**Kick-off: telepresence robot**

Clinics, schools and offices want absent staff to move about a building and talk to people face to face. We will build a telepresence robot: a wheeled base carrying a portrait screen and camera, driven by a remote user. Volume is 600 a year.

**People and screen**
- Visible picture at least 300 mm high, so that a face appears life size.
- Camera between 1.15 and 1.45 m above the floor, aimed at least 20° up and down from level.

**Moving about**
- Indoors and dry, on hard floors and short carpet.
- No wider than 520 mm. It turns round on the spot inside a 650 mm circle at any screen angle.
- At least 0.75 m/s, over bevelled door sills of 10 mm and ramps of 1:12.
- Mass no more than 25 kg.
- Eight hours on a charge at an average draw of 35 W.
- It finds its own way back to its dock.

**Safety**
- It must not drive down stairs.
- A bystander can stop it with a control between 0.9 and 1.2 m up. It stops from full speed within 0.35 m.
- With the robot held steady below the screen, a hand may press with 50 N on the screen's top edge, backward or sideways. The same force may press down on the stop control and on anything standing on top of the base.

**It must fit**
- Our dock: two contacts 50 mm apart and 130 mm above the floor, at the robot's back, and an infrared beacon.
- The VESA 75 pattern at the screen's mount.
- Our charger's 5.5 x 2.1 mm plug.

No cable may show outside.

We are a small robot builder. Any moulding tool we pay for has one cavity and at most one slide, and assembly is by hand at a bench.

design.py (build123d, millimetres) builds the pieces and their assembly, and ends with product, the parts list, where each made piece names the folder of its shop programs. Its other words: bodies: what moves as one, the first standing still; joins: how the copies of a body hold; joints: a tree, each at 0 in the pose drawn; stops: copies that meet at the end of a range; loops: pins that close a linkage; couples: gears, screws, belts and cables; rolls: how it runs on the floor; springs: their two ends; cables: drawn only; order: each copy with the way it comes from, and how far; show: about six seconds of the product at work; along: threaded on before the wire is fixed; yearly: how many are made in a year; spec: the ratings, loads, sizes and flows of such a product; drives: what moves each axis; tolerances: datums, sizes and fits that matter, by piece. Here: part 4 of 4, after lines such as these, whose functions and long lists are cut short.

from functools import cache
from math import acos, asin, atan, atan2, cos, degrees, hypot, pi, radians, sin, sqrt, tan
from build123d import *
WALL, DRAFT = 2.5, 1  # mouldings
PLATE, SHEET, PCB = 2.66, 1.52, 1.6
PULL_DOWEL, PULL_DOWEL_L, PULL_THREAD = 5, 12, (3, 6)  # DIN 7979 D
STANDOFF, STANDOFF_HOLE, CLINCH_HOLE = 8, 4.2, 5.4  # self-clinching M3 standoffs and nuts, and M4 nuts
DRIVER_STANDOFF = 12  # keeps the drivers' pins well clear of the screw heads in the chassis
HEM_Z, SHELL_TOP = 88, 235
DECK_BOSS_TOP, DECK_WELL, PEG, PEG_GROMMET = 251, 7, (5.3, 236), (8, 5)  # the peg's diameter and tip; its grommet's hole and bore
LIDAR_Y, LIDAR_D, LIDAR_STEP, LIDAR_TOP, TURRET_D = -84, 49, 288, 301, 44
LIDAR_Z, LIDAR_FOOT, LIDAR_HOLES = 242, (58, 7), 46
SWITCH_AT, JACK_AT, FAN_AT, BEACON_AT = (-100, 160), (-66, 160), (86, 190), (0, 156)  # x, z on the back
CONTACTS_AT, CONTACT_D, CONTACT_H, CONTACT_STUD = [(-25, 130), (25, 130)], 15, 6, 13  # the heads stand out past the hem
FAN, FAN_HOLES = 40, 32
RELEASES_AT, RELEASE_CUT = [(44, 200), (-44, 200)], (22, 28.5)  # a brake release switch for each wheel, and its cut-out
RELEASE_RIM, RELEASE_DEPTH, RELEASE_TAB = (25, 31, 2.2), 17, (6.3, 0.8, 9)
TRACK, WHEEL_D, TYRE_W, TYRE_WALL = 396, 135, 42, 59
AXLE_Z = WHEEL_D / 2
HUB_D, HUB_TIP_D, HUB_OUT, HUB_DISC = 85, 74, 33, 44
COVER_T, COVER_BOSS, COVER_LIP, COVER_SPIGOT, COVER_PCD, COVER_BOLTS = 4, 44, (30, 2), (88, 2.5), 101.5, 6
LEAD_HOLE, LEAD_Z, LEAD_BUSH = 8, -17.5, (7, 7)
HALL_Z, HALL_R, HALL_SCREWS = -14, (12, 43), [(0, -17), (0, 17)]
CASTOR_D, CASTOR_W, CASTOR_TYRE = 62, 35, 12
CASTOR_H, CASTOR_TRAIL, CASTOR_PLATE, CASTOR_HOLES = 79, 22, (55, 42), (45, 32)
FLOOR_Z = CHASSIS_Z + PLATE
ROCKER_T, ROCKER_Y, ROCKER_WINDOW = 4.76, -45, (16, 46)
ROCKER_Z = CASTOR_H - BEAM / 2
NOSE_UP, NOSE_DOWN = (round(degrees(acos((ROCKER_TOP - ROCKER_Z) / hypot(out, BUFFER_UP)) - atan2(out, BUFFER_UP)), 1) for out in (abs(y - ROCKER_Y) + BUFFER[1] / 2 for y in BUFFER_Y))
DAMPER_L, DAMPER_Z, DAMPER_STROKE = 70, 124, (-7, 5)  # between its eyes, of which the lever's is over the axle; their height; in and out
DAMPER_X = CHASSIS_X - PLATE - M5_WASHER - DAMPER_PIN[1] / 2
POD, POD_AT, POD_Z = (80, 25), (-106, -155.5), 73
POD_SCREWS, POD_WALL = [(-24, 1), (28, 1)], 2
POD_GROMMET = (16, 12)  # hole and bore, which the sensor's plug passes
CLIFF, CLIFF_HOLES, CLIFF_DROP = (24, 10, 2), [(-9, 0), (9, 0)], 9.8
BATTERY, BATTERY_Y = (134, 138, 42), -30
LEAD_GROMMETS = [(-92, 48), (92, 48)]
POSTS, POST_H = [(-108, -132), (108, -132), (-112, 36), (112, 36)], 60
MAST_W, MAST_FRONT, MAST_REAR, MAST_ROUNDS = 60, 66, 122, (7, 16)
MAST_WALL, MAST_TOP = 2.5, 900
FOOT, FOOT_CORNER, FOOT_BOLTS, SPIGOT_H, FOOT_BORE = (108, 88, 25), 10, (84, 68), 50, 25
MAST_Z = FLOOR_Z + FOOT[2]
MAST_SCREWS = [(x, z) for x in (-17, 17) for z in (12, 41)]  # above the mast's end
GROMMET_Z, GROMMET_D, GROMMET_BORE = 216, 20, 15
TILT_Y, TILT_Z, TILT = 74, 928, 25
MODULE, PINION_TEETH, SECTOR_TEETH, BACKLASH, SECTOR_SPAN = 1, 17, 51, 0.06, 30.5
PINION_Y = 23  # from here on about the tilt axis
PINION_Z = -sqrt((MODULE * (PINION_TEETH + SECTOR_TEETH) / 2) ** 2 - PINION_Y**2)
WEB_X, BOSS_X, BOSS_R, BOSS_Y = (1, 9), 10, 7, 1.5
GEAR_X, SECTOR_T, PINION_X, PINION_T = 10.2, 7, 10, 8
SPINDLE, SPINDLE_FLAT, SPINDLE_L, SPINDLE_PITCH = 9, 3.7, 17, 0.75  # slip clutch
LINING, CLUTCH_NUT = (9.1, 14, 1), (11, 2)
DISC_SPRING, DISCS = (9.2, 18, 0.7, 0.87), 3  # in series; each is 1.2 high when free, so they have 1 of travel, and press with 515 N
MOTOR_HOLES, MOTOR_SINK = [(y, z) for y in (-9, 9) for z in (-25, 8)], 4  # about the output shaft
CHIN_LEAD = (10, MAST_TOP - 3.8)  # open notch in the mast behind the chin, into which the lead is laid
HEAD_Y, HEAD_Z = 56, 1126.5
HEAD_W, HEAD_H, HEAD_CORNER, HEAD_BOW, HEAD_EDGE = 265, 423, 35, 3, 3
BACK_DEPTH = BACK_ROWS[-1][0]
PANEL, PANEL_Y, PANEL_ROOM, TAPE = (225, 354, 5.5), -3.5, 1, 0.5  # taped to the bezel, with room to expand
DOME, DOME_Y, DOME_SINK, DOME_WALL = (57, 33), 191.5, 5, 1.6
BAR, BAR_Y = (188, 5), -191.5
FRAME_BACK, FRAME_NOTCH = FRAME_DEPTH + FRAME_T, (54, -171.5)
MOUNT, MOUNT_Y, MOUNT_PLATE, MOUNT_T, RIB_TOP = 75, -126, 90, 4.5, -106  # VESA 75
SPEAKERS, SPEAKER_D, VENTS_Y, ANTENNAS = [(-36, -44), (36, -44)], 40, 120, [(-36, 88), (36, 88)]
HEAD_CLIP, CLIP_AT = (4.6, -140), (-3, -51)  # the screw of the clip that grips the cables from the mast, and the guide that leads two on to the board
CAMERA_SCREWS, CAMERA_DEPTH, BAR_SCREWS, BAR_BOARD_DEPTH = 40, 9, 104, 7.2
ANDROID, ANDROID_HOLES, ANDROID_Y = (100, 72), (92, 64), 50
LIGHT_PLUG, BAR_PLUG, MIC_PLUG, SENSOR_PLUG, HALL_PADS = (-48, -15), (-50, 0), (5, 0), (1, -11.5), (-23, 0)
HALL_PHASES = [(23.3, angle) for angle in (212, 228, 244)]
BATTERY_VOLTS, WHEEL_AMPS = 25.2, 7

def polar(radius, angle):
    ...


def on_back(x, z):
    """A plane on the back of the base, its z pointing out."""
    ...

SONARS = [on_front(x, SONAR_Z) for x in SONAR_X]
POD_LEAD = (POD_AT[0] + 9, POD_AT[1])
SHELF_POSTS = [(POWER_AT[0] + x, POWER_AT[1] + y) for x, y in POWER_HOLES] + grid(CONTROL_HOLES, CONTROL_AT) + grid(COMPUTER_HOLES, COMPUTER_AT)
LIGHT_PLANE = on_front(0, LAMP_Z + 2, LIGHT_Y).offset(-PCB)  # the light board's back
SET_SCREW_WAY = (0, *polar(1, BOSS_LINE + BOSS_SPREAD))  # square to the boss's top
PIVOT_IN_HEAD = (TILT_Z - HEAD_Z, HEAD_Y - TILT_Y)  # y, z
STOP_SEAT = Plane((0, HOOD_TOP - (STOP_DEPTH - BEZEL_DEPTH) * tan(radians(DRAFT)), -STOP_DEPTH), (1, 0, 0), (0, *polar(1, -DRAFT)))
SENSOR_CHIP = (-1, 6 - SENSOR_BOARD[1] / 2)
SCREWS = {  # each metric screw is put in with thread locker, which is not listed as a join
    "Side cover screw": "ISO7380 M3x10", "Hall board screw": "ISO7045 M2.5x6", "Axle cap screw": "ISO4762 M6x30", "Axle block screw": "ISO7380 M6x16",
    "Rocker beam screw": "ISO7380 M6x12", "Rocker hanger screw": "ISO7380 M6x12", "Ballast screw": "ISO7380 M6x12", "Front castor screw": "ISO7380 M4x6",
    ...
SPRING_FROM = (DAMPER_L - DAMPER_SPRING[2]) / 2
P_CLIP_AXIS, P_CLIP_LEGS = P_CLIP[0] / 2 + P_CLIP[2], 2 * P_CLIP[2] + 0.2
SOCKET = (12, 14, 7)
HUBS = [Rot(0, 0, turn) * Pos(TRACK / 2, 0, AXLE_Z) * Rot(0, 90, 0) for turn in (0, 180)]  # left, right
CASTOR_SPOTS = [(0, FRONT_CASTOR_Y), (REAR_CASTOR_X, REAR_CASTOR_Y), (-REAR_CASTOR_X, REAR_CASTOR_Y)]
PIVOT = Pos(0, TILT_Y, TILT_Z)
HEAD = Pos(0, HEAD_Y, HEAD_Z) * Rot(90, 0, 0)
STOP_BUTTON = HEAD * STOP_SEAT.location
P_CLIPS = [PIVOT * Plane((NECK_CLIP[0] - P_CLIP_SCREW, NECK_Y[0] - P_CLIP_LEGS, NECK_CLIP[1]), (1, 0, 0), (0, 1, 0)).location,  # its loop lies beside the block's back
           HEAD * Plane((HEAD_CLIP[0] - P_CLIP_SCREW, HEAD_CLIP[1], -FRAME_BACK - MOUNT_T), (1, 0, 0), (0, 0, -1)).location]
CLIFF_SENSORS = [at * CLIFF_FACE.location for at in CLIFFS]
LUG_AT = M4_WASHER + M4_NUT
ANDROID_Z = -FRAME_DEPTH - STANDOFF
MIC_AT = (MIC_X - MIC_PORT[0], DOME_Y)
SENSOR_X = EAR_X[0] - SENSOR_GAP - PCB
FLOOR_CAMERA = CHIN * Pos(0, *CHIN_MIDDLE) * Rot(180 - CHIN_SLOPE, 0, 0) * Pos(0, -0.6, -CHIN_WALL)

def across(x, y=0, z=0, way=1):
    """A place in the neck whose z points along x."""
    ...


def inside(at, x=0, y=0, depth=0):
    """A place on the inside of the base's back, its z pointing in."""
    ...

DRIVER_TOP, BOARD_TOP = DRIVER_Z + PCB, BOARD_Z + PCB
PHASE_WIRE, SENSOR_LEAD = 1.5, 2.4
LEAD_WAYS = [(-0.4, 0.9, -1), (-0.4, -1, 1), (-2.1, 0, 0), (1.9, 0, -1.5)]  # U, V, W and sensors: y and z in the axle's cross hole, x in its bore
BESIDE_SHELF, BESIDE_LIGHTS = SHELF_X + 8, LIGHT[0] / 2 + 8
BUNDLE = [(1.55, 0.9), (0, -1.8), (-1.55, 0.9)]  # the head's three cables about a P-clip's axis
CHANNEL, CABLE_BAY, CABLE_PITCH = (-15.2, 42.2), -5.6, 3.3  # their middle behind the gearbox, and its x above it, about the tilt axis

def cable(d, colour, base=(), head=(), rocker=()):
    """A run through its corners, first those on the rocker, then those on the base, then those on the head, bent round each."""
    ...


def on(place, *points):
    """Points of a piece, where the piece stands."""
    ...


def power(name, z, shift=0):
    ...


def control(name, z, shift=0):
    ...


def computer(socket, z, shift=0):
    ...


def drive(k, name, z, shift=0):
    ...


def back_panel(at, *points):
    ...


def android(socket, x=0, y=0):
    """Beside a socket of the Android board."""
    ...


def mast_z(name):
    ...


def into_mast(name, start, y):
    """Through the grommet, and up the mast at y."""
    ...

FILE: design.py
def wheel_cables(k):
    """Three phase wires and the sensor lead, from the Hall board through the axle, in a loose bend under the rocker and through the chassis to the driver;
    then the driver's supply, its link, and the lead to its brake release switch."""
    side, face = (1, -1)[k], HALL_Z - PCB
    pads = [polar(radius, 180 - angle) for radius, angle in HALL_PHASES]
    starts = [[(*pads[0], face - 0.7), (15.3, -7.5, LEAD_Z + 0.9), (15.3, -0.4, LEAD_Z + 0.9)],
              [(*pads[1], face - 0.7), (15.3, -9, LEAD_Z - 1), (15.3, -0.4, LEAD_Z - 1)],
              [(*pads[2], face - 0.7), (13.2, -9, LEAD_Z), (13.2, -2.1, LEAD_Z)],
              [(-HALL_PADS[0], 1.9, face - 1.2), (15, 1.9, LEAD_Z)]]
    cables = []
    for n, (start, (y, z, x), colour) in enumerate(zip(starts, LEAD_WAYS, ("yellow", "green", "blue", "black"))):
        run = on(HUBS[k], *start, (x, y, LEAD_Z + z), (x, y, LEAD_GROMMETS[1][0] + y - TRACK / 2))
        foot, level = (run[-1].X, LEAD_GROMMETS[1][1] + x), DRIVER_TOP + 23 + 1.2 * x
        plug = drive(k, "motor", level, 3.96 * (n - 1)) if n < 3 else drive(k, "sensors", level + (5, 13)[k])
        cables.append(cable(PHASE_WIRE if n < 3 else SENSOR_LEAD, colour, [(*foot, run[-1].Z - 6), (*foot, plug[1][2]), *plug[::-1]], rocker=run))
    name, x = ("left drive", "right drive")[k], side * BESIDE_SHELF
    link = [*control(name, 207), (x, -36, 207), (x, -36, 149), *drive(k, "control", 149)[::-1]] if side > 0 else \
        [*control(name, 190), (x, -86, 190), (x, -86, 140), *drive(k, "control", 122)[::-1]]
    tab, rise = back_panel(RELEASES_AT[k], *[(-side * 5.5, -10, -RELEASE_DEPTH - out) for out in (45, RELEASE_TAB[2] - 1)]), ((123, 70), (-78, 62))[k]
    release = [*drive(k, "release", 135), (*rise, 135), (*rise, tab[0].Z + (0, 28)[k]), *tab]
    return [*cables, cable(4.2, "red", [*power(name, 194), (x, -2, 194), (x, -2, 143), *drive(k, "supply", 143)[::-1]]), cable(2.6, "grey", link), cable(4.4, "black", release)]


def sensor_cables():
    """The sonars' leads go round the ends of the light board, so that they come away with the shell once they are unplugged."""
    cables = []
    for k, (sonar, z) in enumerate(zip(SONARS, (177, 180, 183, 186))):
        tail, x, y = sonar.from_local_coords((0, 5.5, -9.8)), BESIDE_LIGHTS * (1 if k > 1 else -1), -125 - 2.5 * (k % 2)
        cables.append(cable(2, "grey", [tail, (tail.X, -161.5, z), (x, -152, z), (x, y, z), *([(-36, y, z)] if k > 1 else []), *control(f"sonar {k}", z)[::-1]]))
    for sensor, side, k, z in zip(CLIFF_SENSORS[:2], (-1, 1), (0, 3), (190, 200)):
        lead = on(sensor, *[(side * 10.5, 3.6, CLIFF[2] + out) for out in (0, 6)])
        cables.append(cable(2, "grey", [*lead, (side * 72, -177, 86), (side * 76, -175, 112), (side * 138, -140, 130), (side * 138, -112, z), *control(f"cliff {k}", z)[::-1]]))
    for sensor, side, k, z in zip(CLIFF_SENSORS[2:], (-1, 1), (1, 2), (197, 226)):
        lead, (x, y) = on(sensor, *[(-side * (CLIFF[0] / 2 + out), 0, 1) for out in (0, 20)]), LEAD_GROMMETS[side > 0]
        cables.append(cable(2, "grey", [*lead, (side * 60, 95, 76), (x, y + 5, 76), (x, y + 5, 140), (x, y + 14, z), *control(f"cliff {k}", z)[::-1]]))
    pod = [(*POD_LEAD, z) for z in (POD_Z + POD_WALL + 7, FLOOR_Z + 12)]
    return [*cables, cable(2, "grey", [*pod, (-BESIDE_SHELF, -136, 145), (-BESIDE_SHELF, -136, 193), *control("flow", 193)[::-1]])]


def neck_cable(k, d, colour, start, *end):
    """Up the mast to the neck's clip, which takes its weight. Then behind the gearbox, with the web between it and the gears, and in a slack S under the collar's drum to the head's clip."""
    (x, z), aside, plate = BUNDLE[k], (1 - k) * CABLE_PITCH, FRAME_BACK + MOUNT_T
    gripped = lambda clip, *along: on(clip, *[(x, y, P_CLIP_AXIS + z) for y in along])
    behind_motor = on(PIVOT, *[(CHANNEL[0] + aside, CHANNEL[1], height) for height in (-62, -9)], (CABLE_BAY + aside, CHANNEL[1] - 1, 19))
    on_bracket = on(HEAD, *[(CABLE_BAY + aside, PIVOT_IN_HEAD[0] + height, -plate - 3) for height in (14, 40)])
    return cable(d, colour, [*start, *on(P_CLIPS[0], (2 * x + 18, 300, P_CLIP_AXIS + z)), *gripped(P_CLIPS[0], 60, -10), *behind_motor], [*on_bracket, *gripped(P_CLIPS[1], 7, -10), *on(HEAD, *end)])


def through_clip(x, socket):
    return [(x, MOUNT_Y + MOUNT_PLATE / 2 + 2, -FRAME_BACK - MOUNT_T - 2.7), *[(x, CLIP_AT[1] + way * 13, -FRAME_BACK - 2.6) for way in (-1, 1)], android(socket, y=-40), android(socket, y=-SOCKET[1] / 2)]


def head_cable(d, colour, *points):
    return cable(d, colour, head=on(HEAD, *points))


TAGS = on(across(WEB_X[0], PINION_Y, PINION_Z) * Rot(0, 0, 90), *[(-70, y, -12.5) for y in (8.05, -8.05)])
ANGLE_PLUG = on(across(SENSOR_X, -SENSOR_CHIP[0], -SENSOR_CHIP[1]), (*SENSOR_PLUG, -1), (SENSOR_PLUG[0], SENSOR_PLUG[1] - 9, -1.6))
STOP_TAB = on(STOP_SEAT.location, *[(4.4, -6.65, -depth) for depth in (50, 33)])
MIC_SOCKET = (MIC_AT[0] + MIC_PLUG[0], MIC_AT[1] - MIC_PLUG[1])
CABLES = [
    cable(5, "red", [(-48, BATTERY_Y + BATTERY[1] / 2, 128), (-48, 76, 128), (-48, 76, 198), *power("battery", 198)[::-1]]),
    cable(3.6, "red", [*power("switch", 190), (SWITCH_AT[0], 80, 190), *back_panel(SWITCH_AT, (0, 3.5, -55), (0, 3.5, -21))]),
    cable(3.2, "black", [*power("jack", 183), (JACK_AT[0], 68, 183), *back_panel(JACK_AT, (0, 0, -55), (0, 0, -13))]),
    *[cable(2, colour, [*power("dock", z, shift), (36, 59, z), (36, 135, z), *on(inside(at, depth=LUG_AT), (0, z - at[1], 2.3), (0, 17, 2.3))])
      for at, colour, z, shift in zip(CONTACTS_AT, ("red", "black"), (183, 180), (-2, 2))],
    cable(2, "black", [*power("fan", 205), *on(inside(FAN_AT), (0, FAN / 2 - 0.7, 50), (0, FAN / 2 - 0.7, 10))]),
    cable(2, "grey", [*control("beacon", 204), (-80, 66, 204), (-83, 96, 142), (-40, 134, 142), *back_panel(BEACON_AT, (0, 0, -32), (0, 0, -12))]),
    cable(1.8, "green", [*power("earth", 176), (MAST_SCREWS[-1][0], 55.5, 176), (MAST_SCREWS[-1][0], MAST_FRONT - 3, MAST_Z + MAST_SCREWS[-1][1] + 3.5)]),
    *wheel_cables(0), *wheel_cables(1), *sensor_cables(),
    cable(3, "red", [*power("control", 186), *control("power", 186)[::-1]]),
    cable(3, "grey", [*power("monitor", 195), *control("monitor", 195)[::-1]]),
    cable(3, "red", [*power("computer", 192), *computer(1, 192)[::-1]]),
    cable(3, "black", [*control("computer", 196), *computer(0, 196, -3)[::-1]]),
    cable(2.4, "black", [*on(Pos(0, LIDAR_Y + LIDAR_FOOT[0] / 2, LIDAR_Z), (0, 0, 3.5), (0, 10, 3.5), (0, 10, -30)), *computer(2, LIDAR_Z - 30)[::-1]]),
    cable(2.6, "grey", [*on(LIGHT_PLANE.location, (*LIGHT_PLUG, 0), (*LIGHT_PLUG, -30)), *control("lights", 189)[::-1]]),
    *[cable(1.4, colour, [*control("tilt", mast_z(name), shift), *into_mast(name, 10, tag.Y), tag - (0, 0, 60), tag])
      for name, colour, shift, tag in zip(("tilt 1", "tilt 2"), ("red", "black"), (1.25, -1.25), TAGS)],
    cable(2, "grey", [*control("angle", mast_z("angle")), *into_mast("angle", 15, 78), (-22, 78, TILT_Z - 140), (-22, 72.5, TILT_Z - 100), (-25.7, 84, TILT_Z - 65)],
          [(-25.7, TILT_Y + 9, TILT_Z - 20), *ANGLE_PLUG[::-1]]),
    cable(1.5, "black", [*computer(0, mast_z("floor camera"), 3), *into_mast("floor camera", 0, 75), (2, 75, CHIN_LEAD[1] - 1), *on(FLOOR_CAMERA, (0, -3.5, -2.4))]),
    neck_cable(0, 3, "red", [*power("head", mast_z("head power")), *into_mast("head power", 55, 97)], *through_clip(CLIP_AT[0] + 1.8, 2)),
    neck_cable(1, 3, "blue", [*computer(3, mast_z("head data")), *into_mast("head data", 20, 91)], *through_clip(CLIP_AT[0] - 1.8, 0)),
    # the leads to the head's back have loops, so that it can be held 100 away while they are plugged in
    neck_cable(2, 3.2, "yellow", [*power("stop", mast_z("stop")), *into_mast("stop", 55, 83)], (-8, -100, -25), (-14, -28, -29), (14, -28, -30), (14, STOP_TAB[0].Y, -32), *STOP_TAB),
    head_cable(0.5, "orange", (0, -12, -WALL - TAPE - PANEL[2]), (0, -12, -17.5), (0, 4, ANDROID_Z - 0.8), (0, ANDROID_Y - ANDROID[1] / 2, ANDROID_Z - 0.8)),
    head_cable(2.4, "black", (15, DOME_Y, -CAMERA_DEPTH - 1.2), (15, DOME_Y, -21), android(3, -3, 50), android(3, -3, SOCKET[1] / 2)),
    head_cable(2.4, "grey", (*MIC_SOCKET, -WALL - 0.8 - PCB), (*MIC_SOCKET, -18), android(3, 3, 50), android(3, 3, SOCKET[1] / 2)),
    *[head_cable(1.2, colour, (BAR_PLUG[0] + s, BAR_Y, -BAR_BOARD_DEPTH - PCB), (BAR_PLUG[0] + s, BAR_Y, -20), (s - 64, -120, -20), android(0, s - 20, -s), android(0, -SOCKET[0] / 2, -s))
      for colour, s in (("red", -0.65), ("black", 0.65))],
    *[head_cable(2, "red", (x, y + 8.5, 4.6 + WALL - BACK_DEPTH), (x, y + 30, 4.6 + WALL - BACK_DEPTH), (side * 66, y + 30, -30), (side * 66, y - 16, -27), (side * 86, y - 16, -24),
                 android(k, side * 42), android(k, side * SOCKET[0] / 2)) for (x, y), k, side in zip(SPEAKERS, (0, 2), (-1, 1))],
    *[head_cable(1.1, "black", (x, y, 0.4 + WALL - BACK_DEPTH), (x, y, -32), (0.7 * x, y + 60, -31), (0.4 * x, y + 60, -30), (0.7 * x, y - 14, -29), (0.7 * x, y - 14, ANDROID_Z - PCB))
      for x, y in ANTENNAS],
]


# ================================================================ product
def each(name, last, first=1):
    return [f"{name}-{k}" for k in range(first, last + 1)]


def made(name, material, finish):
    return {name: {"folder": name.lower().replace(" ", "_"), "material": material, "finish": finish}}


def bought(name, what, material, finish, grams, **more):
    return {name: {"bought": what, "material": material, "finish": finish, "grams": grams, **more}}


def thread(d, pitch, start, end, male=False):
    return {"male": male, "d": d, "pitch": pitch, "from": list(start), "to": list(end)}


def put(copies, way, travel, **more):
    return {"put": [copies] if isinstance(copies, str) else copies, "from": list(way), "travel": travel, **more}


def group(name, first, *steps):
    return {"group": name, "steps": [{"put": [first] if isinstance(first, str) else first}, *steps]}


def hinge(name, on, moves, at, axis, **more):
    return {"name": name, "type": "hinge", "on": on, "moves": moves, "at": list(at), "axis": list(axis), **more}


UP, DOWN, FRONT, REAR, LEFT, RIGHT = (0, 0, 1), (0, 0, -1), (0, -1, 0), (0, 1, 0), (1, 0, 0), (-1, 0, 0)
OUT_OF_BACK, INTO_BACK = tuple(on_back(0, 0).z_dir), tuple(-on_back(0, 0).z_dir)
STOP_WAY = tuple(Plane(STOP_BUTTON).z_dir)
OUT_OF_FRONT, INTO_FRONT = tuple(LIGHT_PLANE.z_dir), tuple(-LIGHT_PLANE.z_dir)
WHITE, GREY, BLACK, CYAN, CHARCOAL = "#f1f1f0 plastic", "#30353b plastic", "#0c0d0f plastic", "#3fe3e0 plastic", "#333335 paint"
CASTOR = "twin-wheel castor 62 x 35, plate 55 x 42, ball-race swivel, polyurethane treads, 40 kg"
STATOR = "wound hub motor stator 82 x 20, 18 slots, 24 V 80 W, 2.5 N m at 3.3 A"
LIDAR = "360 degree scanning lidar, 5 V 1.5 W, 12 m, brushless turret motor"
TILT_MOTOR = "worm gear motor 12 V 10 rpm, 1 N m, 46 x 32, shaft 6 mm"
STOP = "emergency stop button 16 mm, 30 mm head, twist release, 2 NC"
DAMPER = "coil-over oil damper, 70 between eyes of 6, stroke 12, 1.6 N s/mm in and 4.4 out, compression spring 1.5 x 17 x 41, 2.8 N/mm"
GROMMET = "push-in rubber grommet for a hole of {} mm, bore {}, 3 mm panel".format
LINED = "steel with bronze and PTFE lining"
CASTOR_NAMES, SIDES = ("front", "left rear", "right rear"), (("left", 1), ("right", -1))


def wheel_copies(k):
    names = ("Rotor shell", "Magnet ring", "Side cover", "Encoder ring", "Tyre", "Wave washer", "Cover bearing outer ring", "Hub bearing outer ring")
    return [f"{name}-{k}" for name in names] + each("Side cover screw", COVER_BOLTS * k, COVER_BOLTS * (k - 1) + 1)


def wheel_joins(k):
    pairs = [("Magnet ring", "Rotor shell", "glue"), ("Tyre", "Rotor shell", "glue"), ("Encoder ring", "Side cover", "glue"), ("Cover bearing outer ring", "Side cover", "press"),
             ("Cover bearing inner ring", "Axle", "press"), ("Hub bearing inner ring", "Axle", "press"), ("Stator circlip", "Axle", "snap"), ("Lead bush", "Axle", "glue")]
    return [[f"{a}-{k}", f"{b}-{k}", how] for a, b, how in pairs]


def wheel_steps(k, outward, inward):
    one = lambda *names: [f"{name}-{k}" for name in names]
    return [
        group(f"rotor {k}", one("Rotor shell"), put(one("Magnet ring"), inward, 40), put(one("Wave washer"), inward, 60), put(one("Tyre"), inward, 50)),
        group(f"side cover {k}", one("Side cover"), put(one("Cover bearing inner ring", "Cover bearing outer ring"), outward, 25), put(one("Encoder ring"), outward, 10)),
        group(f"wheel {k}", one("Axle"), put(one("Stator key", "Lead bush"), DOWN, 15), put(one("Stator core", "Stator winding"), outward, 50), put(one("Stator circlip"), outward, 20),
              put(one("Hall board"), inward, 85), put(each("Hall board screw", 2 * k, 2 * k - 1), inward, 15), put(one("Hub bearing inner ring", "Hub bearing outer ring"), outward, 15),
              put(f"@side cover {k}", inward, 80), put(f"@rotor {k}", outward, 60), put(each("Side cover screw", COVER_BOLTS * k, COVER_BOLTS * (k - 1) + 1), inward, 15)),
        put(f"@wheel {k}", outward, 70), put(one("Axle cap"), DOWN, 30), put(each("Axle cap screw", 4 * k, 4 * k - 3), DOWN, 45),
    ]


def castor_copies(k):
    return [f"Castor mount-{k}", f"Castor hood-{k}", *each("Castor wheel", 2 * k, 2 * k - 1)]


def damper_steps(k, outward, inward):
    """The damper goes onto the chassis's ear before the rocker is hung, and onto the lever after."""
    rear, front = ([f"Damper {name}-{n}" for name in ("washer", "screw", "nut")] for n in (2 * k - 1, 2 * k))
    unit = group(f"damper {k}", [f"Damper {name}-{k}" for name in ("body", "rod", "spring")], put(rear[1], inward, 25), put(rear[0], outward, 12))
    return [unit, put(f"@damper {k}", inward, 15), put(rear[2], outward, 10)], [put(front[0], UP, 15), put(front[1], outward, 25), put(front[2], inward, 10)]


ON_EARS, ON_LEVERS = (left + right for left, right in zip(damper_steps(1, LEFT, RIGHT), damper_steps(2, RIGHT, LEFT)))


def pressed(name, count, into, first=1):
    return [[copy, into, "press"] for copy in each(name, count, first)]


ROCKER_COPIES = [
    "Rocker-1", "Rocker beam-1", "Castor mount-1", *each("Rocker dowel", 6), *each("Rocker beam screw", 3), *each("Axle cap screw", 8),
    *(copy for name in ("Rocker pivot screw", "Rocker lever", "Axle block", "Axle cap", "Axle", "Stator key", "Lead bush", "Stator core", "Stator winding", "Stator circlip", "Hall board",
                        "Cover bearing inner ring", "Hub bearing inner ring") for copy in each(name, 2)),
    *(copy for name in ("Axle block screw", "Front castor screw", "Hall board screw") for copy in each(name, 4)),
    *(f"Damper {name}-{k}" for name in ("washer", "screw", "nut") for k in (2, 4)),
]
CLUTCH_COPIES = ["Clutch hub-1", "Clutch lining-1", "Pinion-1", "Clutch lining-2", "Clutch washer-1", *each("Clutch spring", DISCS), "Clutch nut-1"]
HEAD_COPIES = [
    "Head bracket-1", "Sector gear-1", "Sector screw-1", "Sector dowel-1", "Sector bush-1", "Pivot bush-1", "Tilt sensor board-1", "Head frame-1", "Bezel-1", "Display-1", "Display tape-1",
    "Camera dome-1", "Call camera-1", "Microphone gasket-1", "Microphone board-1", "Light bar-1", "Bar light board-1", "Android board-1", "Head back-1", "Cable clip-1",
    "P-clip-2", "P-clip screw-2", *(f"Stop button {part}-1" for part in ("body", "head", "nut", "contacts")),
    *(copy for name in ("Tilt sensor spacer", "Tilt sensor screw", "Display pad", "Camera screw", "Bar board screw", "Speaker", "Antenna") for copy in each(name, 2)),
    *(copy for name in ("Head nut", "Head washer", "Frame stud", "Frame screw", "Android standoff", "Android screw") for copy in each(name, 4)), *each("Back screw", 8),
]

product = {
    "name": "Telepresence robot",
    "yearly": 600,
    "pieces": {
        **made("Chassis", "mild steel S235", "black paint"), **made("Ballast", "mild steel S235", "black paint"), **made("Rocker", "mild steel S235", "black paint"),
        **made("Rocker lever", "mild steel S235", "black paint"), **made("Rocker beam", "steel C45", "blackened steel"), **made("Rocker hanger", "aluminium 6061-T6", CHARCOAL), **made("Cliff bracket", "steel DC01", "black paint"),
        **made("Clutch hub", "alloy steel 42CrMo4", "blackened steel"), **made("Clutch washer", "steel DC01", "blackened steel"), **made("Deck insert", "ABS", WHITE),
        **made("Axle block", "aluminium 6061-T6", CHARCOAL), **made("Axle cap", "aluminium 6061-T6", CHARCOAL),
        **made("Axle", "steel C45", "blackened steel"), **made("Rotor shell", "aluminium 6061-T6", CHARCOAL), **made("Side cover", "aluminium 6061-T6", CHARCOAL),
        **made("Tyre", "rubber NR", "#29292a rubber"), **made("Battery strap", "steel DC01", "zinc steel"), **made("Shelf", "aluminium 5052-H32", "aluminium"),
        **made("Battery keeper", "steel DC01", "zinc steel"), **made("Light bracket", "steel DC01", "zinc steel"), **made("Lidar bracket", "steel DC01", "zinc steel"), **made("Sensor pod", "ABS", "#d8d8d8 plastic"),
        **made("Base shell", "ABS", WHITE), **made("Deck", "ABS", WHITE), **made("Visor", "ABS", BLACK), **made("Left light guide", "acrylic", CYAN),
        **made("Right light guide", "acrylic", CYAN), **made("Status lens", "acrylic", "#35a83a plastic"), **made("Dock contact", "brass C360", "nickel"),
        **made("Mast foot", "aluminium 6061-T6", "aluminium"), **made("Mast", "aluminium 6063-T6", "#f1f1f0 paint"), **made("Neck block", "aluminium 7075-T6", "aluminium"),
        **made("Pinion", "alloy steel 42CrMo4", "blackened steel"), **made("Sector gear", "alloy steel 42CrMo4", "blackened steel"), **made("Pivot pin", "alloy steel 42CrMo4", "blackened steel"),
        **made("Neck collar", "ABS", WHITE), **made("Camera chin", "ABS", WHITE), **made("Head bracket", "aluminium 6061-T6", CHARCOAL),
        **made("Head frame", "aluminium 5052-H32", "aluminium"), **made("Bezel", "PC-ABS", GREY), **made("Head back", "PC-ABS", GREY),
        **made("Camera dome", "PC", "#1c1a19 plastic"), **made("Light bar", "acrylic", CYAN),
        **{name: entry for board_name in ("Driver", "Power", "Control", "Hall", "Visor light", "Bar light", "Microphone", "Tilt sensor")
           for name, entry in made(f"{board_name} board", "FR4", "green").items()},
        **{name: {"bought": size} for name, size in SCREWS.items()},
        **{f"{name} standoff": {"bought": f"STANDOFF M3x{STANDOFF}"} for name in ("Shelf", "Light", "Android")}, "Driver standoff": {"bought": f"STANDOFF M3x{DRIVER_STANDOFF}"},
        **{f"{name} bearing {part} ring": {"bought": size} for name, size in (("Cover", "BEARING 6003"), ("Hub", "BEARING 6002")) for part in ("inner", "outer")},
        **{f"{name} nut": {"bought": "CLINCH M4"} for name in ("Chassis", "Bracket")}, "Lidar nut": {"bought": "CLINCH M3"}, "Fan nut": {"bought": "ISO4032 M3"},
        **{f"{name} dowel": {"bought": "ISO2338 4x10"} for name in ("Rocker", "Rocker hanger", "Sector")}, "Damper washer": {"bought": "ISO7089 M5"}, "Damper nut": {"bought": "ISO4032 M5"},
        **{f"{name} {part}": {"bought": size} for name in ("Contact", "Head") for part, size in (("nut", "ISO4032 M4"), ("washer", "ISO7089 M4"))},
        "Contact spring washer": {"bought": "DIN137 M4"}, "Frame stud": {"bought": "STUD M4x12"}, "Rocker buffer": {"bought": "FOOT 12x3.5"},
        "Charging socket": {"bought": "JACK 5.5x2.1"}, "Charging socket nut": {"bought": "ISO4035 M8x1"},
        "Pin set screw": {"bought": "ISO4026 M3x4"}, "Tilt magnet": {"bought": "MAGNET 4x2"},  # magnetised across its diameter
        **bought("Stator core", STATOR, "electrical steel", "steel", 470, threads=[thread(2.5, 0.45, (x, y, HALL_Z), (x, y, HALL_Z + 6)) for x, y in HALL_SCREWS]),
        **bought("Stator winding", STATOR, "copper", "copper", 190),
        **bought("Magnet ring", "hub motor rotor ring 94 x 83 x 22, 20 neodymium magnets N35H, 2 thick, in a steel yoke", "steel", "nickel", 245),
        **bought("Encoder ring", "multipole encoder magnet ring 58 x 50 x 2.4, 84 poles, self-adhesive", "ferrite", "black", 6),
        **bought("Stator key", "parallel key DIN6885 A 5 x 5 x 16, steel C45", "steel C45", "bright steel", 2.9),
        **bought("Stator circlip", "shaft circlip DIN 471 17 x 1, groove 16.2 x 1.1", "spring steel", "blackened spring steel", 0.8, flexible=True),
        **bought("Wave washer", "wave spring washer for bearing 6201, 31.6 x 26.4 x 0.4, 50 N", "spring steel", "bright steel", 0.7, flexible=True),
        **bought("Castor mount", CASTOR, "zinc steel", "blackened steel", 57), **bought("Castor hood", CASTOR, "pa6", "#38383a plastic", 42),
        **bought("Castor wheel", CASTOR, "pa6", "#3c3c3e plastic", 28),
        **bought("Rocker pivot screw", "shoulder screw 8 x 16, M6, ISO 7379, 12.9", "alloy steel 12.9", "blackened steel", 13.5, threads=[thread(6, 1, (0, 0, -2.6), (0, 0, -11), True)]),
        **bought("Damper screw", "shoulder screw 6 x 12, M5, ISO 7379, 12.9", "alloy steel 12.9", "blackened steel", 6.3, threads=[thread(5, 0.8, (0, 0, -2.4), (0, 0, -9.5), True)]),
        **bought("Damper body", DAMPER, "aluminium", "black anodised aluminium", 14), **bought("Damper rod", DAMPER, "steel", "steel", 18),
        **bought("Damper spring", DAMPER, "spring steel", "blackened spring steel", 4.7),
        **bought("Neck dowel", "pull dowel DIN 7979 D 5 x 12, hardened, with an M3 thread", "hardened steel", "bright steel", 1.5, threads=[thread(PULL_THREAD[0], 0.5, (0, 0, 0), (0, 0, PULL_THREAD[1]))]),
        **bought("Rocker bush", "flanged composite bush 8 x 10 x 9.5, flange 15", LINED, "tin-plated steel", 2.8),
        **bought("Shelf post", "hexagon standoff M4 x 60, female-female, 7 across flats, brass", "brass", "brass", 20,
                 threads=[thread(4, 0.7, (0, 0, 0), (0, 0, 10)), thread(4, 0.7, (0, 0, POST_H), (0, 0, POST_H - 10))]),
        **{name: entry for grommet_name, size, grams in (("Motor lead", (GROMMET_D, GROMMET_BORE), 2.2), ("Mast", (GROMMET_D, GROMMET_BORE), 2.2), ("Pod", POD_GROMMET, 1.5), ("Deck", PEG_GROMMET, 0.5))
           for name, entry in bought(f"{grommet_name} grommet", GROMMET(*size), "rubber", "black rubber", grams, flexible=True).items()},
        **bought("Battery", "lithium-ion battery pack 7S4P 25.2 V 14 Ah 353 Wh, with protection board, thermistor and thermal fuse", "cells in shrink wrap", "#2a62c8 plastic", 1550),
        **bought("Battery ribbon", "self-adhesive battery pull loop of polyester ribbon, 20 wide", "fabric", "black fabric", 1),
        **bought("Battery pad", "self-adhesive foam pad 110 x 30 x 3", "foam", "black foam", 1),  # drawn squeezed to 2.2
        **bought("Navigation computer", "single-board computer 85 x 56 with heat sink, 5 V 6 W", "FR4", "green", 75),

        **bought("Android board", "Android main board 100 x 72 with Wi-Fi, amplifier and heat sink, 12 V 6 W", "FR4", "green", 95),
        **bought("Lidar base", LIDAR, "PC", BLACK, 75), **bought("Lidar turret", LIDAR, "PC", "#17171a plastic", 25),
        **bought("Sonar", "ultrasonic transducer 40 kHz, 12 mm, with its driver, 5 V 0.05 W", "aluminium", "#45474b paint", 3),
        **bought("Sonar sleeve", "rubber sleeve for a 12 mm ultrasonic transducer, 14 mm hole", "rubber", "black rubber", 0.8),
        **bought("Cliff sensor", "time-of-flight cliff sensor, 4 x 4 zones over 45 degrees, 60 frames a second, 1 m, serial output at 115200 baud, 5 V 0.3 W", "PC", BLACK, 2),
        **bought("Flow sensor", "optical flow floor sensor, 5 V 0.1 W", "PC", BLACK, 4),
        **bought("Docking eye", "infrared docking receiver 38 kHz, 10 mm, 3.3 V", "PC", BLACK, 2),
        **bought("Stop button body", STOP, "pa6", "black plastic", 5, threads=[thread(16, 1, (0, 0, -9.5), (0, 0, -0.5), True)]),
        **bought("Stop button head", STOP, "pa6", "red plastic", 6), **bought("Stop button contacts", STOP, "pa6", "grey plastic", 5),
        **bought("Stop button nut", "fixing ring M16 x 1", "pa6", "grey plastic", 1.5, threads=[thread(16, 1, (0, 0, 0), (0, 0, 4))]),
        **bought("Power switch", "round rocker switch, hole 20, on-off, 10 A 250 V", "pa6", "black plastic", 5.7),
        **bought("Brake release switch", "snap-in rocker switch for a cut-out of 22 x 28.5, double pole, on-off, 16 A", "pa66", "black plastic", 14.5),
        **bought("Contact terminal", "tinned copper cable lug, 4.3 mm eye, for 1 mm2 wire", "copper", "tin", 0.8),
        **bought("Fan", "axial fan 40 x 40 x 10, 12 V 1 W, 11 m3/h", "PBT", "black plastic", 14),
        **bought("Tilt gearbox", TILT_MOTOR, "zinc alloy", "zinc alloy", 95, threads=[thread(3, 0.5, (z, y, 0), (z, y, -5)) for y, z in MOTOR_HOLES]),
        **bought("Tilt motor", TILT_MOTOR, "nickel steel", "nickel", 52), **bought("Tilt motor shaft", TILT_MOTOR, "steel", "steel", 8.6),
        **bought("Tilt motor tags", TILT_MOTOR, "brass", "brass", 0.2),
        **bought("Pinion bush", "flanged composite bush 8 x 10 x 5.5, flange 15", LINED, "tin-plated steel", 1.9),
        **bought("Pivot bush", "flanged composite bush 6 x 8 x 8, flange 12", LINED, "tin-plated steel", 1.8),
        **bought("Sector bush", "wrapped composite bush 6 x 8 x 10", LINED, "tin-plated steel", 1.65),
        **bought("Clutch lining", "friction washer 9 x 14 x 1 for dry slip clutches, sintered bronze lining, friction 0.3", "sintered bronze", "bronze", 0.6),
        **bought("Clutch spring", "disc spring DIN 2093 B, 18 x 9.2 x 0.7, 566 N", "spring steel", "blackened spring steel", 1, flexible=True),
        **bought("Clutch nut", "thin panel nut M9x0.75, hexagon 11, 2 thick, brass", "brass", "nickel", 0.8, threads=[thread(SPINDLE, SPINDLE_PITCH, (0, 0, 0), (0, 0, CLUTCH_NUT[1]))]),
        **bought("Stop pin", "grooved pin 6 x 26, half-length grooves, ISO 8745, alloy steel hardened to 45 HRC", "hardened alloy steel", "steel", 5.7),
        **bought("Lead bush", "nylon cable bush 8 x 7 x 7", "pa6", "white plastic", 0.1),
        **bought("Tilt sensor spacer", "nylon spacer sleeve 6 x 3.2 x 4", "pa6", "white plastic", 0.1),
        **bought("Floor camera", "wide-angle USB micro camera 9 x 7, 5 V 0.4 W", "PC", BLACK, 1),
        **bought("Call camera", "USB camera module 1080p, 110 degrees, 5 V 1 W", "FR4", BLACK, 12),
        **bought("Display", "16 inch LCD 1200 x 1920 with bonded touch glass, 12 V 7 W", "glass", "#56636b plastic", 780),
        **bought("Display pad", "self-adhesive foam strip 300 x 10 x 5", "foam", "black foam", 1.9),  # drawn squeezed to 3.5
        **bought("Display tape", "double-sided acrylic foam tape, 0.5 thick, in four strips", "foam", "grey foam", 1.5),
        **bought("Microphone gasket", "acoustic gasket of double-sided foam tape 11 x 3 x 0.8", "foam", "black foam", 0.1),
        **bought("P-clip", "nylon P-clip 6 mm, 10 wide, M4, black", "pa6", "black plastic", 0.65, flexible=True),
        **bought("Cable clip", "self-adhesive nylon cable clip 16 x 12, for two 3 mm cables", "pa6", "white plastic", 0.4),
        **bought("Warning label", "self-adhesive printed label 40 x 60, 0.2 thick: do not pull or lean, robot can tip over", "PC", "#f2c230 plastic", 0.6),
        **bought("Speaker", "slim voice speaker, 40 mm round, 4 ohm, 2 W", "zinc steel", "zinc steel", 11),
        **bought("Antenna", "self-adhesive Wi-Fi antenna 40 x 12", "polyimide", "black", 1),
    },
    "bodies": {
        "base": ["Chassis-1"],
        "left wheel": wheel_copies(1), "right wheel": wheel_copies(2),
        "rocker": ROCKER_COPIES,
        **{f"{name} damper {part}": [f"Damper {part}-{k}"] for k, (name, _) in enumerate(SIDES, 1) for part in ("body", "rod")},
        **{f"{name} castor": [f"Castor hood-{k}"] for k, name in enumerate(CASTOR_NAMES, 1)},
        **{f"{name} castor wheel {j}": [f"Castor wheel-{2 * k + j}"] for k, name in enumerate(CASTOR_NAMES) for j in (1, 2)},
        "lidar turret": ["Lidar turret-1"], "pinion": [*CLUTCH_COPIES, "Tilt motor shaft-1"], "head": HEAD_COPIES,
    },
    "joins": [
        *wheel_joins(1), *wheel_joins(2),
        # the standoffs and nuts are self-clinching: the sheet that flows into their grooves is not drawn
        *pressed("Driver standoff", 8, "Chassis-1"), *pressed("Shelf standoff", len(SHELF_POSTS), "Shelf-1"), *pressed("Light standoff", 4, "Light bracket-1"),
        *pressed("Android standoff", 4, "Head frame-1"), *pressed("Frame stud", 4, "Head frame-1"), *pressed("Bracket nut", 2, "Light bracket-1"),
        *pressed("Bracket nut", 4, "Lidar bracket-1", 3), *pressed("Lidar nut", 4, "Lidar bracket-1"), *pressed("Chassis nut", 4, "Chassis-1"),
        *pressed("Rocker dowel", 6, "Rocker-1"), *pressed("Neck dowel", 2, "Neck block-1"), ["Pinion bush-1", "Neck block-1", "press"], ["Stop pin-1", "Neck block-1", "press"],
        *[[f"{name}-{k}", f"Rocker hanger-{k}", "press"] for name in ("Rocker bush", "Rocker hanger dowel") for k in (1, 2)],
        *[[copy, "Head bracket-1", "press"] for copy in ("Pivot bush-1", "Sector bush-1", "Sector dowel-1")], ["Sector bush-1", "Sector gear-1", "press"],
        *[[f"Sonar sleeve-{k}", other, "glue"] for k in range(1, 5) for other in (f"Sonar-{k}", "Base shell-1")],
        *[[copy, "Chassis-1", "snap"] for copy in [*each("Motor lead grommet", 2), "Pod grommet-1"]], *[[copy, "Visor-1", "snap"] for copy in each("Deck grommet", 2)],
        ["Mast grommet-1", "Mast-1", "snap"], *[[copy, "Base shell-1", "snap"] for copy in ["Power switch-1", *each("Brake release switch", 2)]],
        *[[copy, "Visor-1", "glue"] for copy in ("Left light guide-1", "Right light guide-1", "Status lens-1")],
        *[[copy, "Bezel-1", "glue"] for copy in ("Display tape-1", "Camera dome-1", "Light bar-1", "Microphone gasket-1")], ["Microphone board-1", "Microphone gasket-1", "glue"],
        *[[copy, "Head back-1", "glue"] for copy in each("Speaker", 2) + each("Antenna", 2)], *[[copy, "Head frame-1", "glue"] for copy in [*each("Display pad", 2), "Cable clip-1"]],
        ["Battery pad-1", "Battery strap-1", "glue"], ["Flow sensor-1", "Sensor pod-1", "glue"], ["Docking eye-1", "Base shell-1", "glue"], ["Tilt magnet-1", "Pivot pin-1", "glue"],
        ["Clutch nut-1", "Clutch hub-1", "glue"],  # the thread locker that keeps the clutch's setting
        ["Clutch hub-1", "Tilt motor shaft-1", "glue"], ["Floor camera-1", "Camera chin-1", "glue"], ["Camera chin-1", "Mast-1", "glue"], ["Warning label-1", "Mast-1", "glue"],
        ["Display-1", "Display tape-1", "glue"], ["Battery ribbon-1", "Battery-1", "glue"], *[[copy, "Chassis-1", "glue"] for copy in each("Rocker buffer", 4)],
    ],
    "joints": [
        hinge("rocker", "base", "rocker", (0, ROCKER_Y, ROCKER_Z), LEFT, range=[-NOSE_UP, NOSE_DOWN]),
        *[hinge(f"{name} damper eye", "base", f"{name} damper body", (side * DAMPER_X, DAMPER_L, DAMPER_Z), LEFT) for name, side in SIDES],
        *[{"name": f"{name} damper", "type": "slide", "on": f"{name} damper body", "moves": f"{name} damper rod", "at": [side * DAMPER_X, DAMPER_L / 2, DAMPER_Z], "axis": list(FRONT),
           "range": list(DAMPER_STROKE)} for name, side in SIDES],
        hinge("left wheel", "rocker", "left wheel", (TRACK / 2, 0, AXLE_Z), LEFT), hinge("right wheel", "rocker", "right wheel", (-TRACK / 2, 0, AXLE_Z), LEFT),
        hinge("head tilt", "base", "head", (0, TILT_Y, TILT_Z), LEFT, range=[-TILT, TILT]),
        hinge("tilt pinion", "base", "pinion", (PINION_X, TILT_Y + PINION_Y, TILT_Z + PINION_Z), LEFT),
        hinge("lidar scan", "base", "lidar turret", (0, LIDAR_Y, LIDAR_STEP), UP),
        *[hinge(f"{name} swivel", "base" if y > 0 else "rocker", f"{name} castor", (x, y, CASTOR_H), UP) for name, (x, y) in zip(CASTOR_NAMES, CASTOR_SPOTS)],
        *[hinge(f"{name} castor wheel {j}", f"{name} castor", f"{name} castor wheel {j}", (x, y + CASTOR_TRAIL, CASTOR_D / 2), LEFT)
          for name, (x, y) in zip(CASTOR_NAMES, CASTOR_SPOTS) for j in (1, 2)],
    ],
    "loops": [{"between": [f"{name} damper rod", "rocker"], "at": [side * DAMPER_X, 0, DAMPER_Z], "axis": list(LEFT)} for name, side in SIDES],
    "springs": [{"copy": f"Damper spring-{k}", "from": [f"{name} damper body", [side * DAMPER_X, DAMPER_L - SPRING_FROM, DAMPER_Z]], "to": [f"{name} damper rod", [side * DAMPER_X, SPRING_FROM, DAMPER_Z]]}
                for k, (name, side) in enumerate(SIDES, 1)],
    "stops": [{"joint": "rocker", "at": -NOSE_UP, "between": ["Rocker-1", "Rocker buffer-1"]}, {"joint": "rocker", "at": NOSE_DOWN, "between": ["Rocker-1", "Rocker buffer-3"]},
              *[{"joint": "head tilt", "at": end, "between": ["Sector gear-1", "Stop pin-1"]} for end in (-TILT, TILT)]],
    "couples": [{"follows": "tilt pinion", "drive": "head tilt", "ratio": -SECTOR_TEETH / PINION_TEETH, "between": ["Pinion-1", "Sector gear-1"]}],
    "drives": [
        {"joint": "left wheel", "by": ["Stator core-1", "Magnet ring-1"], "rated": 2.5, "peak": 5, "speed": 720, "brake": False},
        {"joint": "right wheel", "by": ["Stator core-2", "Magnet ring-2"], "rated": 2.5, "peak": 5, "speed": 720, "brake": False},
        {"joint": "head tilt", "by": ["Tilt gearbox-1", "Tilt motor shaft-1"], "rated": 2.85, "peak": 3.8, "speed": 20, "brake": False},  # the worm holds it without power; the bridge's current limit sets the peak
        {"joint": "lidar scan", "by": ["Lidar base-1", "Lidar turret-1"], "rated": 0.005, "peak": 0.01, "speed": 3600, "brake": False},
    ],
    "rolls": {"along": list(FRONT), "wheels": [["left wheel", "Tyre-1"], ["right wheel", "Tyre-2"],
                                               *[[f"{name} castor wheel {j}", f"Castor wheel-{2 * k + j}"] for k, name in enumerate(CASTOR_NAMES) for j in (1, 2)]]},
    # Rails: 25.2 V from the battery through a 15 A fuse, 14 A at most.
    #   25.2 V drives, 2 x 5 A at peak torque and full speed (7 A in the phases), through a relay rated 16 A at 30 V DC and a transistor behind it: an XT30 cable to each driver board.
    #     The transistor comes on 25 ms after the contact and charges the drivers with 4 A. Either one cuts the drives, and the control board reads what reaches them.
    #   12 V 3 A and 5 V 3 A from the power board's converters, behind a 5 A fuse and the power switch: 12 V to the control board, the fan and the head, 5 V to the navigation computer.
    #   The control and driver boards make their own 5 V and 3.3 V. A green wire bonds the mast and the chassis to ground.
    # Charging: socket and dock contacts, through diodes, a shunt, a switch and a 5 A fuse. The switch opens over 30 V, or when the control board ends the charge.
    #   A 7-core monitor lead tells the control board of plug, dock, charging current, the drives' supply and the stop button. A charger in the socket keeps the drives off.
    # Wheel motors: three phase wires from each driver board's half bridges, through grommet and axle; Hall latches and encoder by a 7-core lead beside them.
    #   All four are drawn through the axle and soldered to the Hall board. Each driver has a 4-core lead to the control board: its serial link and the RUN line.
    # Tilt motor: two wires from the control board's bridge, 0.43 A at most, up the mast; its worm holds the head, so there is no brake. Angle sensor: a 3-core lead beside them.
    # Stop button: two contacts on a 4-core cable up the mast, one in 12 V and one in ground. The control board reads both, and does not drive if they disagree.
    #   The first cuts the tilt motor at once. Either takes RUN from the drivers, which then brake under power at 1.5 m/s2, on a ramp too: 0.21 m and 0.5 s from 0.78 m/s.
    #   Timers without software cut the drives after that: the transistor at 1 s and the relay at 1.6 s. Fan: 2 cores from the power board.
    # Brakes: without supply, each driver's relay shorts its motor through a 4-core lead and a release switch on the back. The robot then creeps at about 0.08 m/s on a 1:12 ramp;
    #   there is no parking brake. With both switches open it is wheeled away with about 5 N, and its drivers do not run.
    #   Software caps forward speed at 0.78 m/s. A stop from there takes 250, with 60 ms to react, a confirming frame included; reversing is held to 0.4 m/s.
    # Sonars, cliff sensors, flow sensor, docking eye and visor lights: a lead each to the control board, which has a USB link to the navigation computer.
    # Lidar and floor camera: USB to the navigation computer, whose data cable goes up the mast with the head's 12 V, to the Android board.
    # Display (flat cable), call camera, microphone, light bar, speakers and antennas: a lead each to the Android board.
    # The plugs at the cables' ends, which pass the grommets one by one, and the ties that bundle them in the base are not drawn
    "cables": CABLES,
    "order": [
        {"put": ["Chassis-1"]}, put(each("Driver standoff", 8) + each("Chassis nut", 4) + each("Rocker buffer", 4), DOWN, 12), put([*each("Motor lead grommet", 2), "Pod grommet-1"], UP, 10),
        *ON_EARS, put(each("Shelf post", 4), UP, 20), put(each("Post screw", 4), DOWN, 15), put("Ballast-1", DOWN, 20), put(each("Ballast screw", 2), UP, 20),
        group("mast", "Mast foot-1", put("Mast-1", UP, SPIGOT_H + 10), put(each("Mast screw", 4), FRONT, 20), put("Mast grommet-1", FRONT, 10)),
        put("@mast", UP, 30), put(each("Foot bolt", 2) + each("Rear foot bolt", 2), DOWN, 35),
        put(castor_copies(2), DOWN, 20), put(castor_copies(3), DOWN, 20), put(each("Rear castor screw", 8), DOWN, 12),
        *[group(f"cliff {k}", f"Cliff bracket-{k}", put(f"Cliff sensor-{k}", way, 10), put(each("Cliff sensor screw", 2 * k, 2 * k - 1), way, 10))
          for k, way in enumerate((tuple(Plane(at).z_dir) for at in CLIFF_SENSORS), 1)],
        *[put(f"@cliff {k}", DOWN, 20) for k in range(1, 5)], put(each("Cliff bracket screw", 8), DOWN, 20),
        *[group(f"hanger {k}", f"Rocker hanger-{k}", put(f"Rocker bush-{k}", way, 15), put(f"Rocker hanger dowel-{k}", UP, 12)) for k, way in ((1, RIGHT), (2, LEFT))],
        group("rocker", "Rocker-1", put(each("Rocker dowel", 6), UP, 12), put(["Rocker beam-1", *each("Axle block", 2)], DOWN, 20), put(each("Rocker lever", 2), UP, 10),
              put(each("Rocker beam screw", 3) + each("Axle block screw", 4), UP, 20), put(castor_copies(1), DOWN, 20), put(each("Front castor screw", 4), DOWN, 8),
              put("@hanger 1", UP, 30), put("@hanger 2", UP, 30), put("Rocker pivot screw-1", LEFT, 30), put("Rocker pivot screw-2", RIGHT, 30)),
        put("@rocker", DOWN, 60), put(each("Rocker hanger screw", 4), UP, 20), *ON_LEVERS,
        *wheel_steps(1, LEFT, RIGHT), *wheel_steps(2, RIGHT, LEFT),
        group("pod", "Sensor pod-1", put("Flow sensor-1", UP, 25)), put("@pod", DOWN, 20), put(each("Pod screw", 2), UP, 20),
        group("strap", "Battery strap-1", put("Battery pad-1", DOWN, 50)), put("@strap", UP, 50), put(each("Strap screw", 2), UP, 20),
        put(each("Driver board", 2), UP, 30), put(each("Driver screw", 8), UP, 20),
        group("light bracket", "Light bracket-1", put(each("Bracket nut", 2), UP, 6), put(each("Light standoff", 4), INTO_FRONT, 12),
              put("Visor light board-1", OUT_OF_FRONT, 20), put(each("Light board screw", 4), OUT_OF_FRONT, 10)),
        group("lidar", "Lidar bracket-1", put(each("Bracket nut", 4, 3), UP, 6), put(each("Lidar nut", 4), DOWN, 6),
              put(["Lidar base-1", "Lidar turret-1"], UP, 20), put(each("Lidar screw", 4), UP, 15)),
        group("shelf", "Shelf-1", put(each("Shelf standoff", len(SHELF_POSTS)), DOWN, 12), put(["Power board-1", "Control board-1", "Navigation computer-1"], UP, 20), put(each("Board screw", len(SHELF_POSTS)), UP, 15),
              put("@lidar", UP, 30), put("@light bracket", UP, 30), put(each("Bracket screw", 4), DOWN, 10)),
        put("@shelf", UP, 40), put(each("Shelf screw", 4), UP, 15),
        group("battery", "Battery-1", put("Battery ribbon-1", UP, 25)), put("@battery", FRONT, 220), put("Battery keeper-1", FRONT, 80), put(each("Keeper screw", 2), UP, 15),
        group("visor", "Visor-1", put(["Left light guide-1", "Right light guide-1", "Status lens-1"], REAR, 15), put(each("Deck grommet", 2), UP, 10)),
        *[group(f"sonar {k}", f"Sonar sleeve-{k}", put(f"Sonar-{k}", INTO_FRONT, 15)) for k in range(1, 5)],
        group("cover", "Base shell-1", *[put(f"@sonar {k}", INTO_FRONT, 15) for k in range(1, 5)],
              put(["Power switch-1", *each("Brake release switch", 2)], OUT_OF_BACK, 30), put("Charging socket-1", OUT_OF_BACK, 20), put("Charging socket nut-1", INTO_BACK, 15), put("Docking eye-1", INTO_BACK, 10),
              put(each("Dock contact", 2), OUT_OF_BACK, 20),
              *[put(pair, INTO_BACK, 15) for pair in (each("Contact washer", 2), each("Contact nut", 2), each("Contact terminal", 2), each("Contact spring washer", 2), each("Contact nut", 4, 3))],
              put("Fan-1", INTO_BACK, 15), put(each("Fan screw", 4), OUT_OF_BACK, 20), put(each("Fan nut", 4), INTO_BACK, 8),
              put("@visor", UP, 70), put("Deck insert-1", UP, 20), put(each("Visor screw", 4) + each("Deck insert screw", 2), DOWN, 20)),
        # The shell's leads are plugged in from above, before the deck goes on. For service the deck comes off first; the unplugged shell then lifts off over the head, turned 45 degrees.
        put("@cover", UP, MAST_TOP - HEM_Z + 10), put(each("Shell screw", 4), DOWN, 25),
        group("neck", "Neck block-1", put(["Pinion bush-1", "Stop pin-1"], LEFT, 30), put(["Tilt gearbox-1", "Tilt motor-1", "Tilt motor tags-1", "Tilt motor shaft-1"], RIGHT, 30),
              put(CLUTCH_COPIES[0], LEFT, 25), put(each("Tilt motor screw", 4), LEFT, 25), *[put(copy, LEFT, 20) for copy in CLUTCH_COPIES[1:]],
              put("P-clip-1", FRONT, 40), put("P-clip screw-1", FRONT, 15)),
        # The cables are clipped to the neck above the mast, and drawn back as it goes in. For service the dowels are drawn by their threads, and the neck lifts out with its motor.
        put("@neck", UP, 110), put(each("Neck dowel", 2), REAR, 15), put(each("Neck screw", 4), REAR, 15),
        put("Neck collar-1", UP, 55), put(each("Collar screw", 2), REAR, 15),
        group("bracket", "Head bracket-1", put(["Pivot bush-1", "Sector bush-1", "Sector dowel-1"], LEFT, 14), {"put": ["Sector gear-1"], "path": [[-6, 0, 0], [0, 40, 0]]},
              put("Sector screw-1", LEFT, 15), put(each("Tilt sensor spacer", 2), RIGHT, 20), put("Tilt sensor board-1", RIGHT, 20), put(each("Tilt sensor screw", 2), RIGHT, 15)),
        {"put": ["@bracket"], "path": [[0, -8, 6.5], [0, -40, 0]]},
        group("pin", "Pivot pin-1", put("Tilt magnet-1", RIGHT, 6)), put("@pin", LEFT, 55), put("Pin set screw-1", SET_SCREW_WAY, 12),
        group("frame", "Head frame-1", put(each("Frame stud", 4) + each("Android standoff", 4), FRONT, 15), put(each("Display pad", 2), FRONT, 6), put("Cable clip-1", REAR, 8)),
        group("head", "Bezel-1", put(["Camera dome-1", "Light bar-1", "Microphone gasket-1"], REAR, 30), put("Display tape-1", REAR, 20), put("Display-1", REAR, 20),
              put(["Call camera-1", "Microphone board-1", "Bar light board-1"], REAR, 25), put(each("Camera screw", 2) + each("Bar board screw", 2), REAR, 12),
              put("@frame", REAR, 20), put(each("Frame screw", 4), REAR, 15), put("Android board-1", REAR, 15), put(each("Android screw", 4), REAR, 12)),
        put("@head", FRONT, 40), put(each("Head washer", 4), REAR, 15), put(each("Head nut", 4), REAR, 15), put("P-clip-2", REAR, 15), put("P-clip screw-2", REAR, 15),
        group("chin", "Camera chin-1", put("Floor camera-1", REAR, 12)), put("@chin", FRONT, 15), put("Warning label-1", FRONT, 15),
        group("back", "Head back-1", put(each("Speaker", 2) + each("Antenna", 2), FRONT, 35), put(["Stop button body-1", "Stop button head-1"], STOP_WAY, 15),
              *[{"put": [copy], "path": [[-12 * v for v in STOP_WAY], [0, -80, 0]]} for copy in ("Stop button nut-1", "Stop button contacts-1")]),
        put("@back", REAR, 70), put(each("Back screw", 8), REAR, 25),
        {"put": ["Deck-1"], "path": [[0, 0, LIDAR_TOP - PEG[1] + 5], [0, -120, 0]]}, put(each("Deck screw", 2), UP, 25),
    ],
    # The bare neck block is screwed into its own mast, and both dowel holes are reamed through the two at once. They are marked, and stay a pair.
    "tolerances": {"together": [["Mast", "Neck block"]]},
    "show": [
        {"light": True, "seconds": 0.4},
        {"move": {"roll": 500, "lidar scan": 720}, "seconds": 1.8},
        {"move": {"head tilt": TILT, "lidar scan": 1080}, "seconds": 1.3},
        {"move": {"head tilt": -TILT, "lidar scan": 1800}, "seconds": 2.5},
        {"move": {"head tilt": 0, "roll": 0, "lidar scan": 2520}, "seconds": 2},
    ],
    "spec": {
        "size": [2 * (TRACK / 2 + HUB_OUT + 1.5), None, HEAD_Z + HEAD_H / 2],
        "grams": 20000,
        "volts": BATTERY_VOLTS, "watts": 35, "run_hours": 8,
        "mates": [["Head bracket-1", "VESA 75"]],
        "loads": [*[{"on": "Bezel-1", "newtons": 50, "way": list(way), "at": [0, HEAD_Y, HEAD_Z + HEAD_H / 2 - 5]} for way in (REAR, LEFT)],  # a hand, with the mast held
                  {"on": "Lidar base-1", "newtons": 50, "way": list(DOWN), "at": [0, LIDAR_Y, LIDAR_STEP]},
                  {"on": "Stop button head-1", "newtons": 50, "way": list(DOWN), "at": list(on(STOP_BUTTON, (0, 0, 27))[0])}],
    },
}
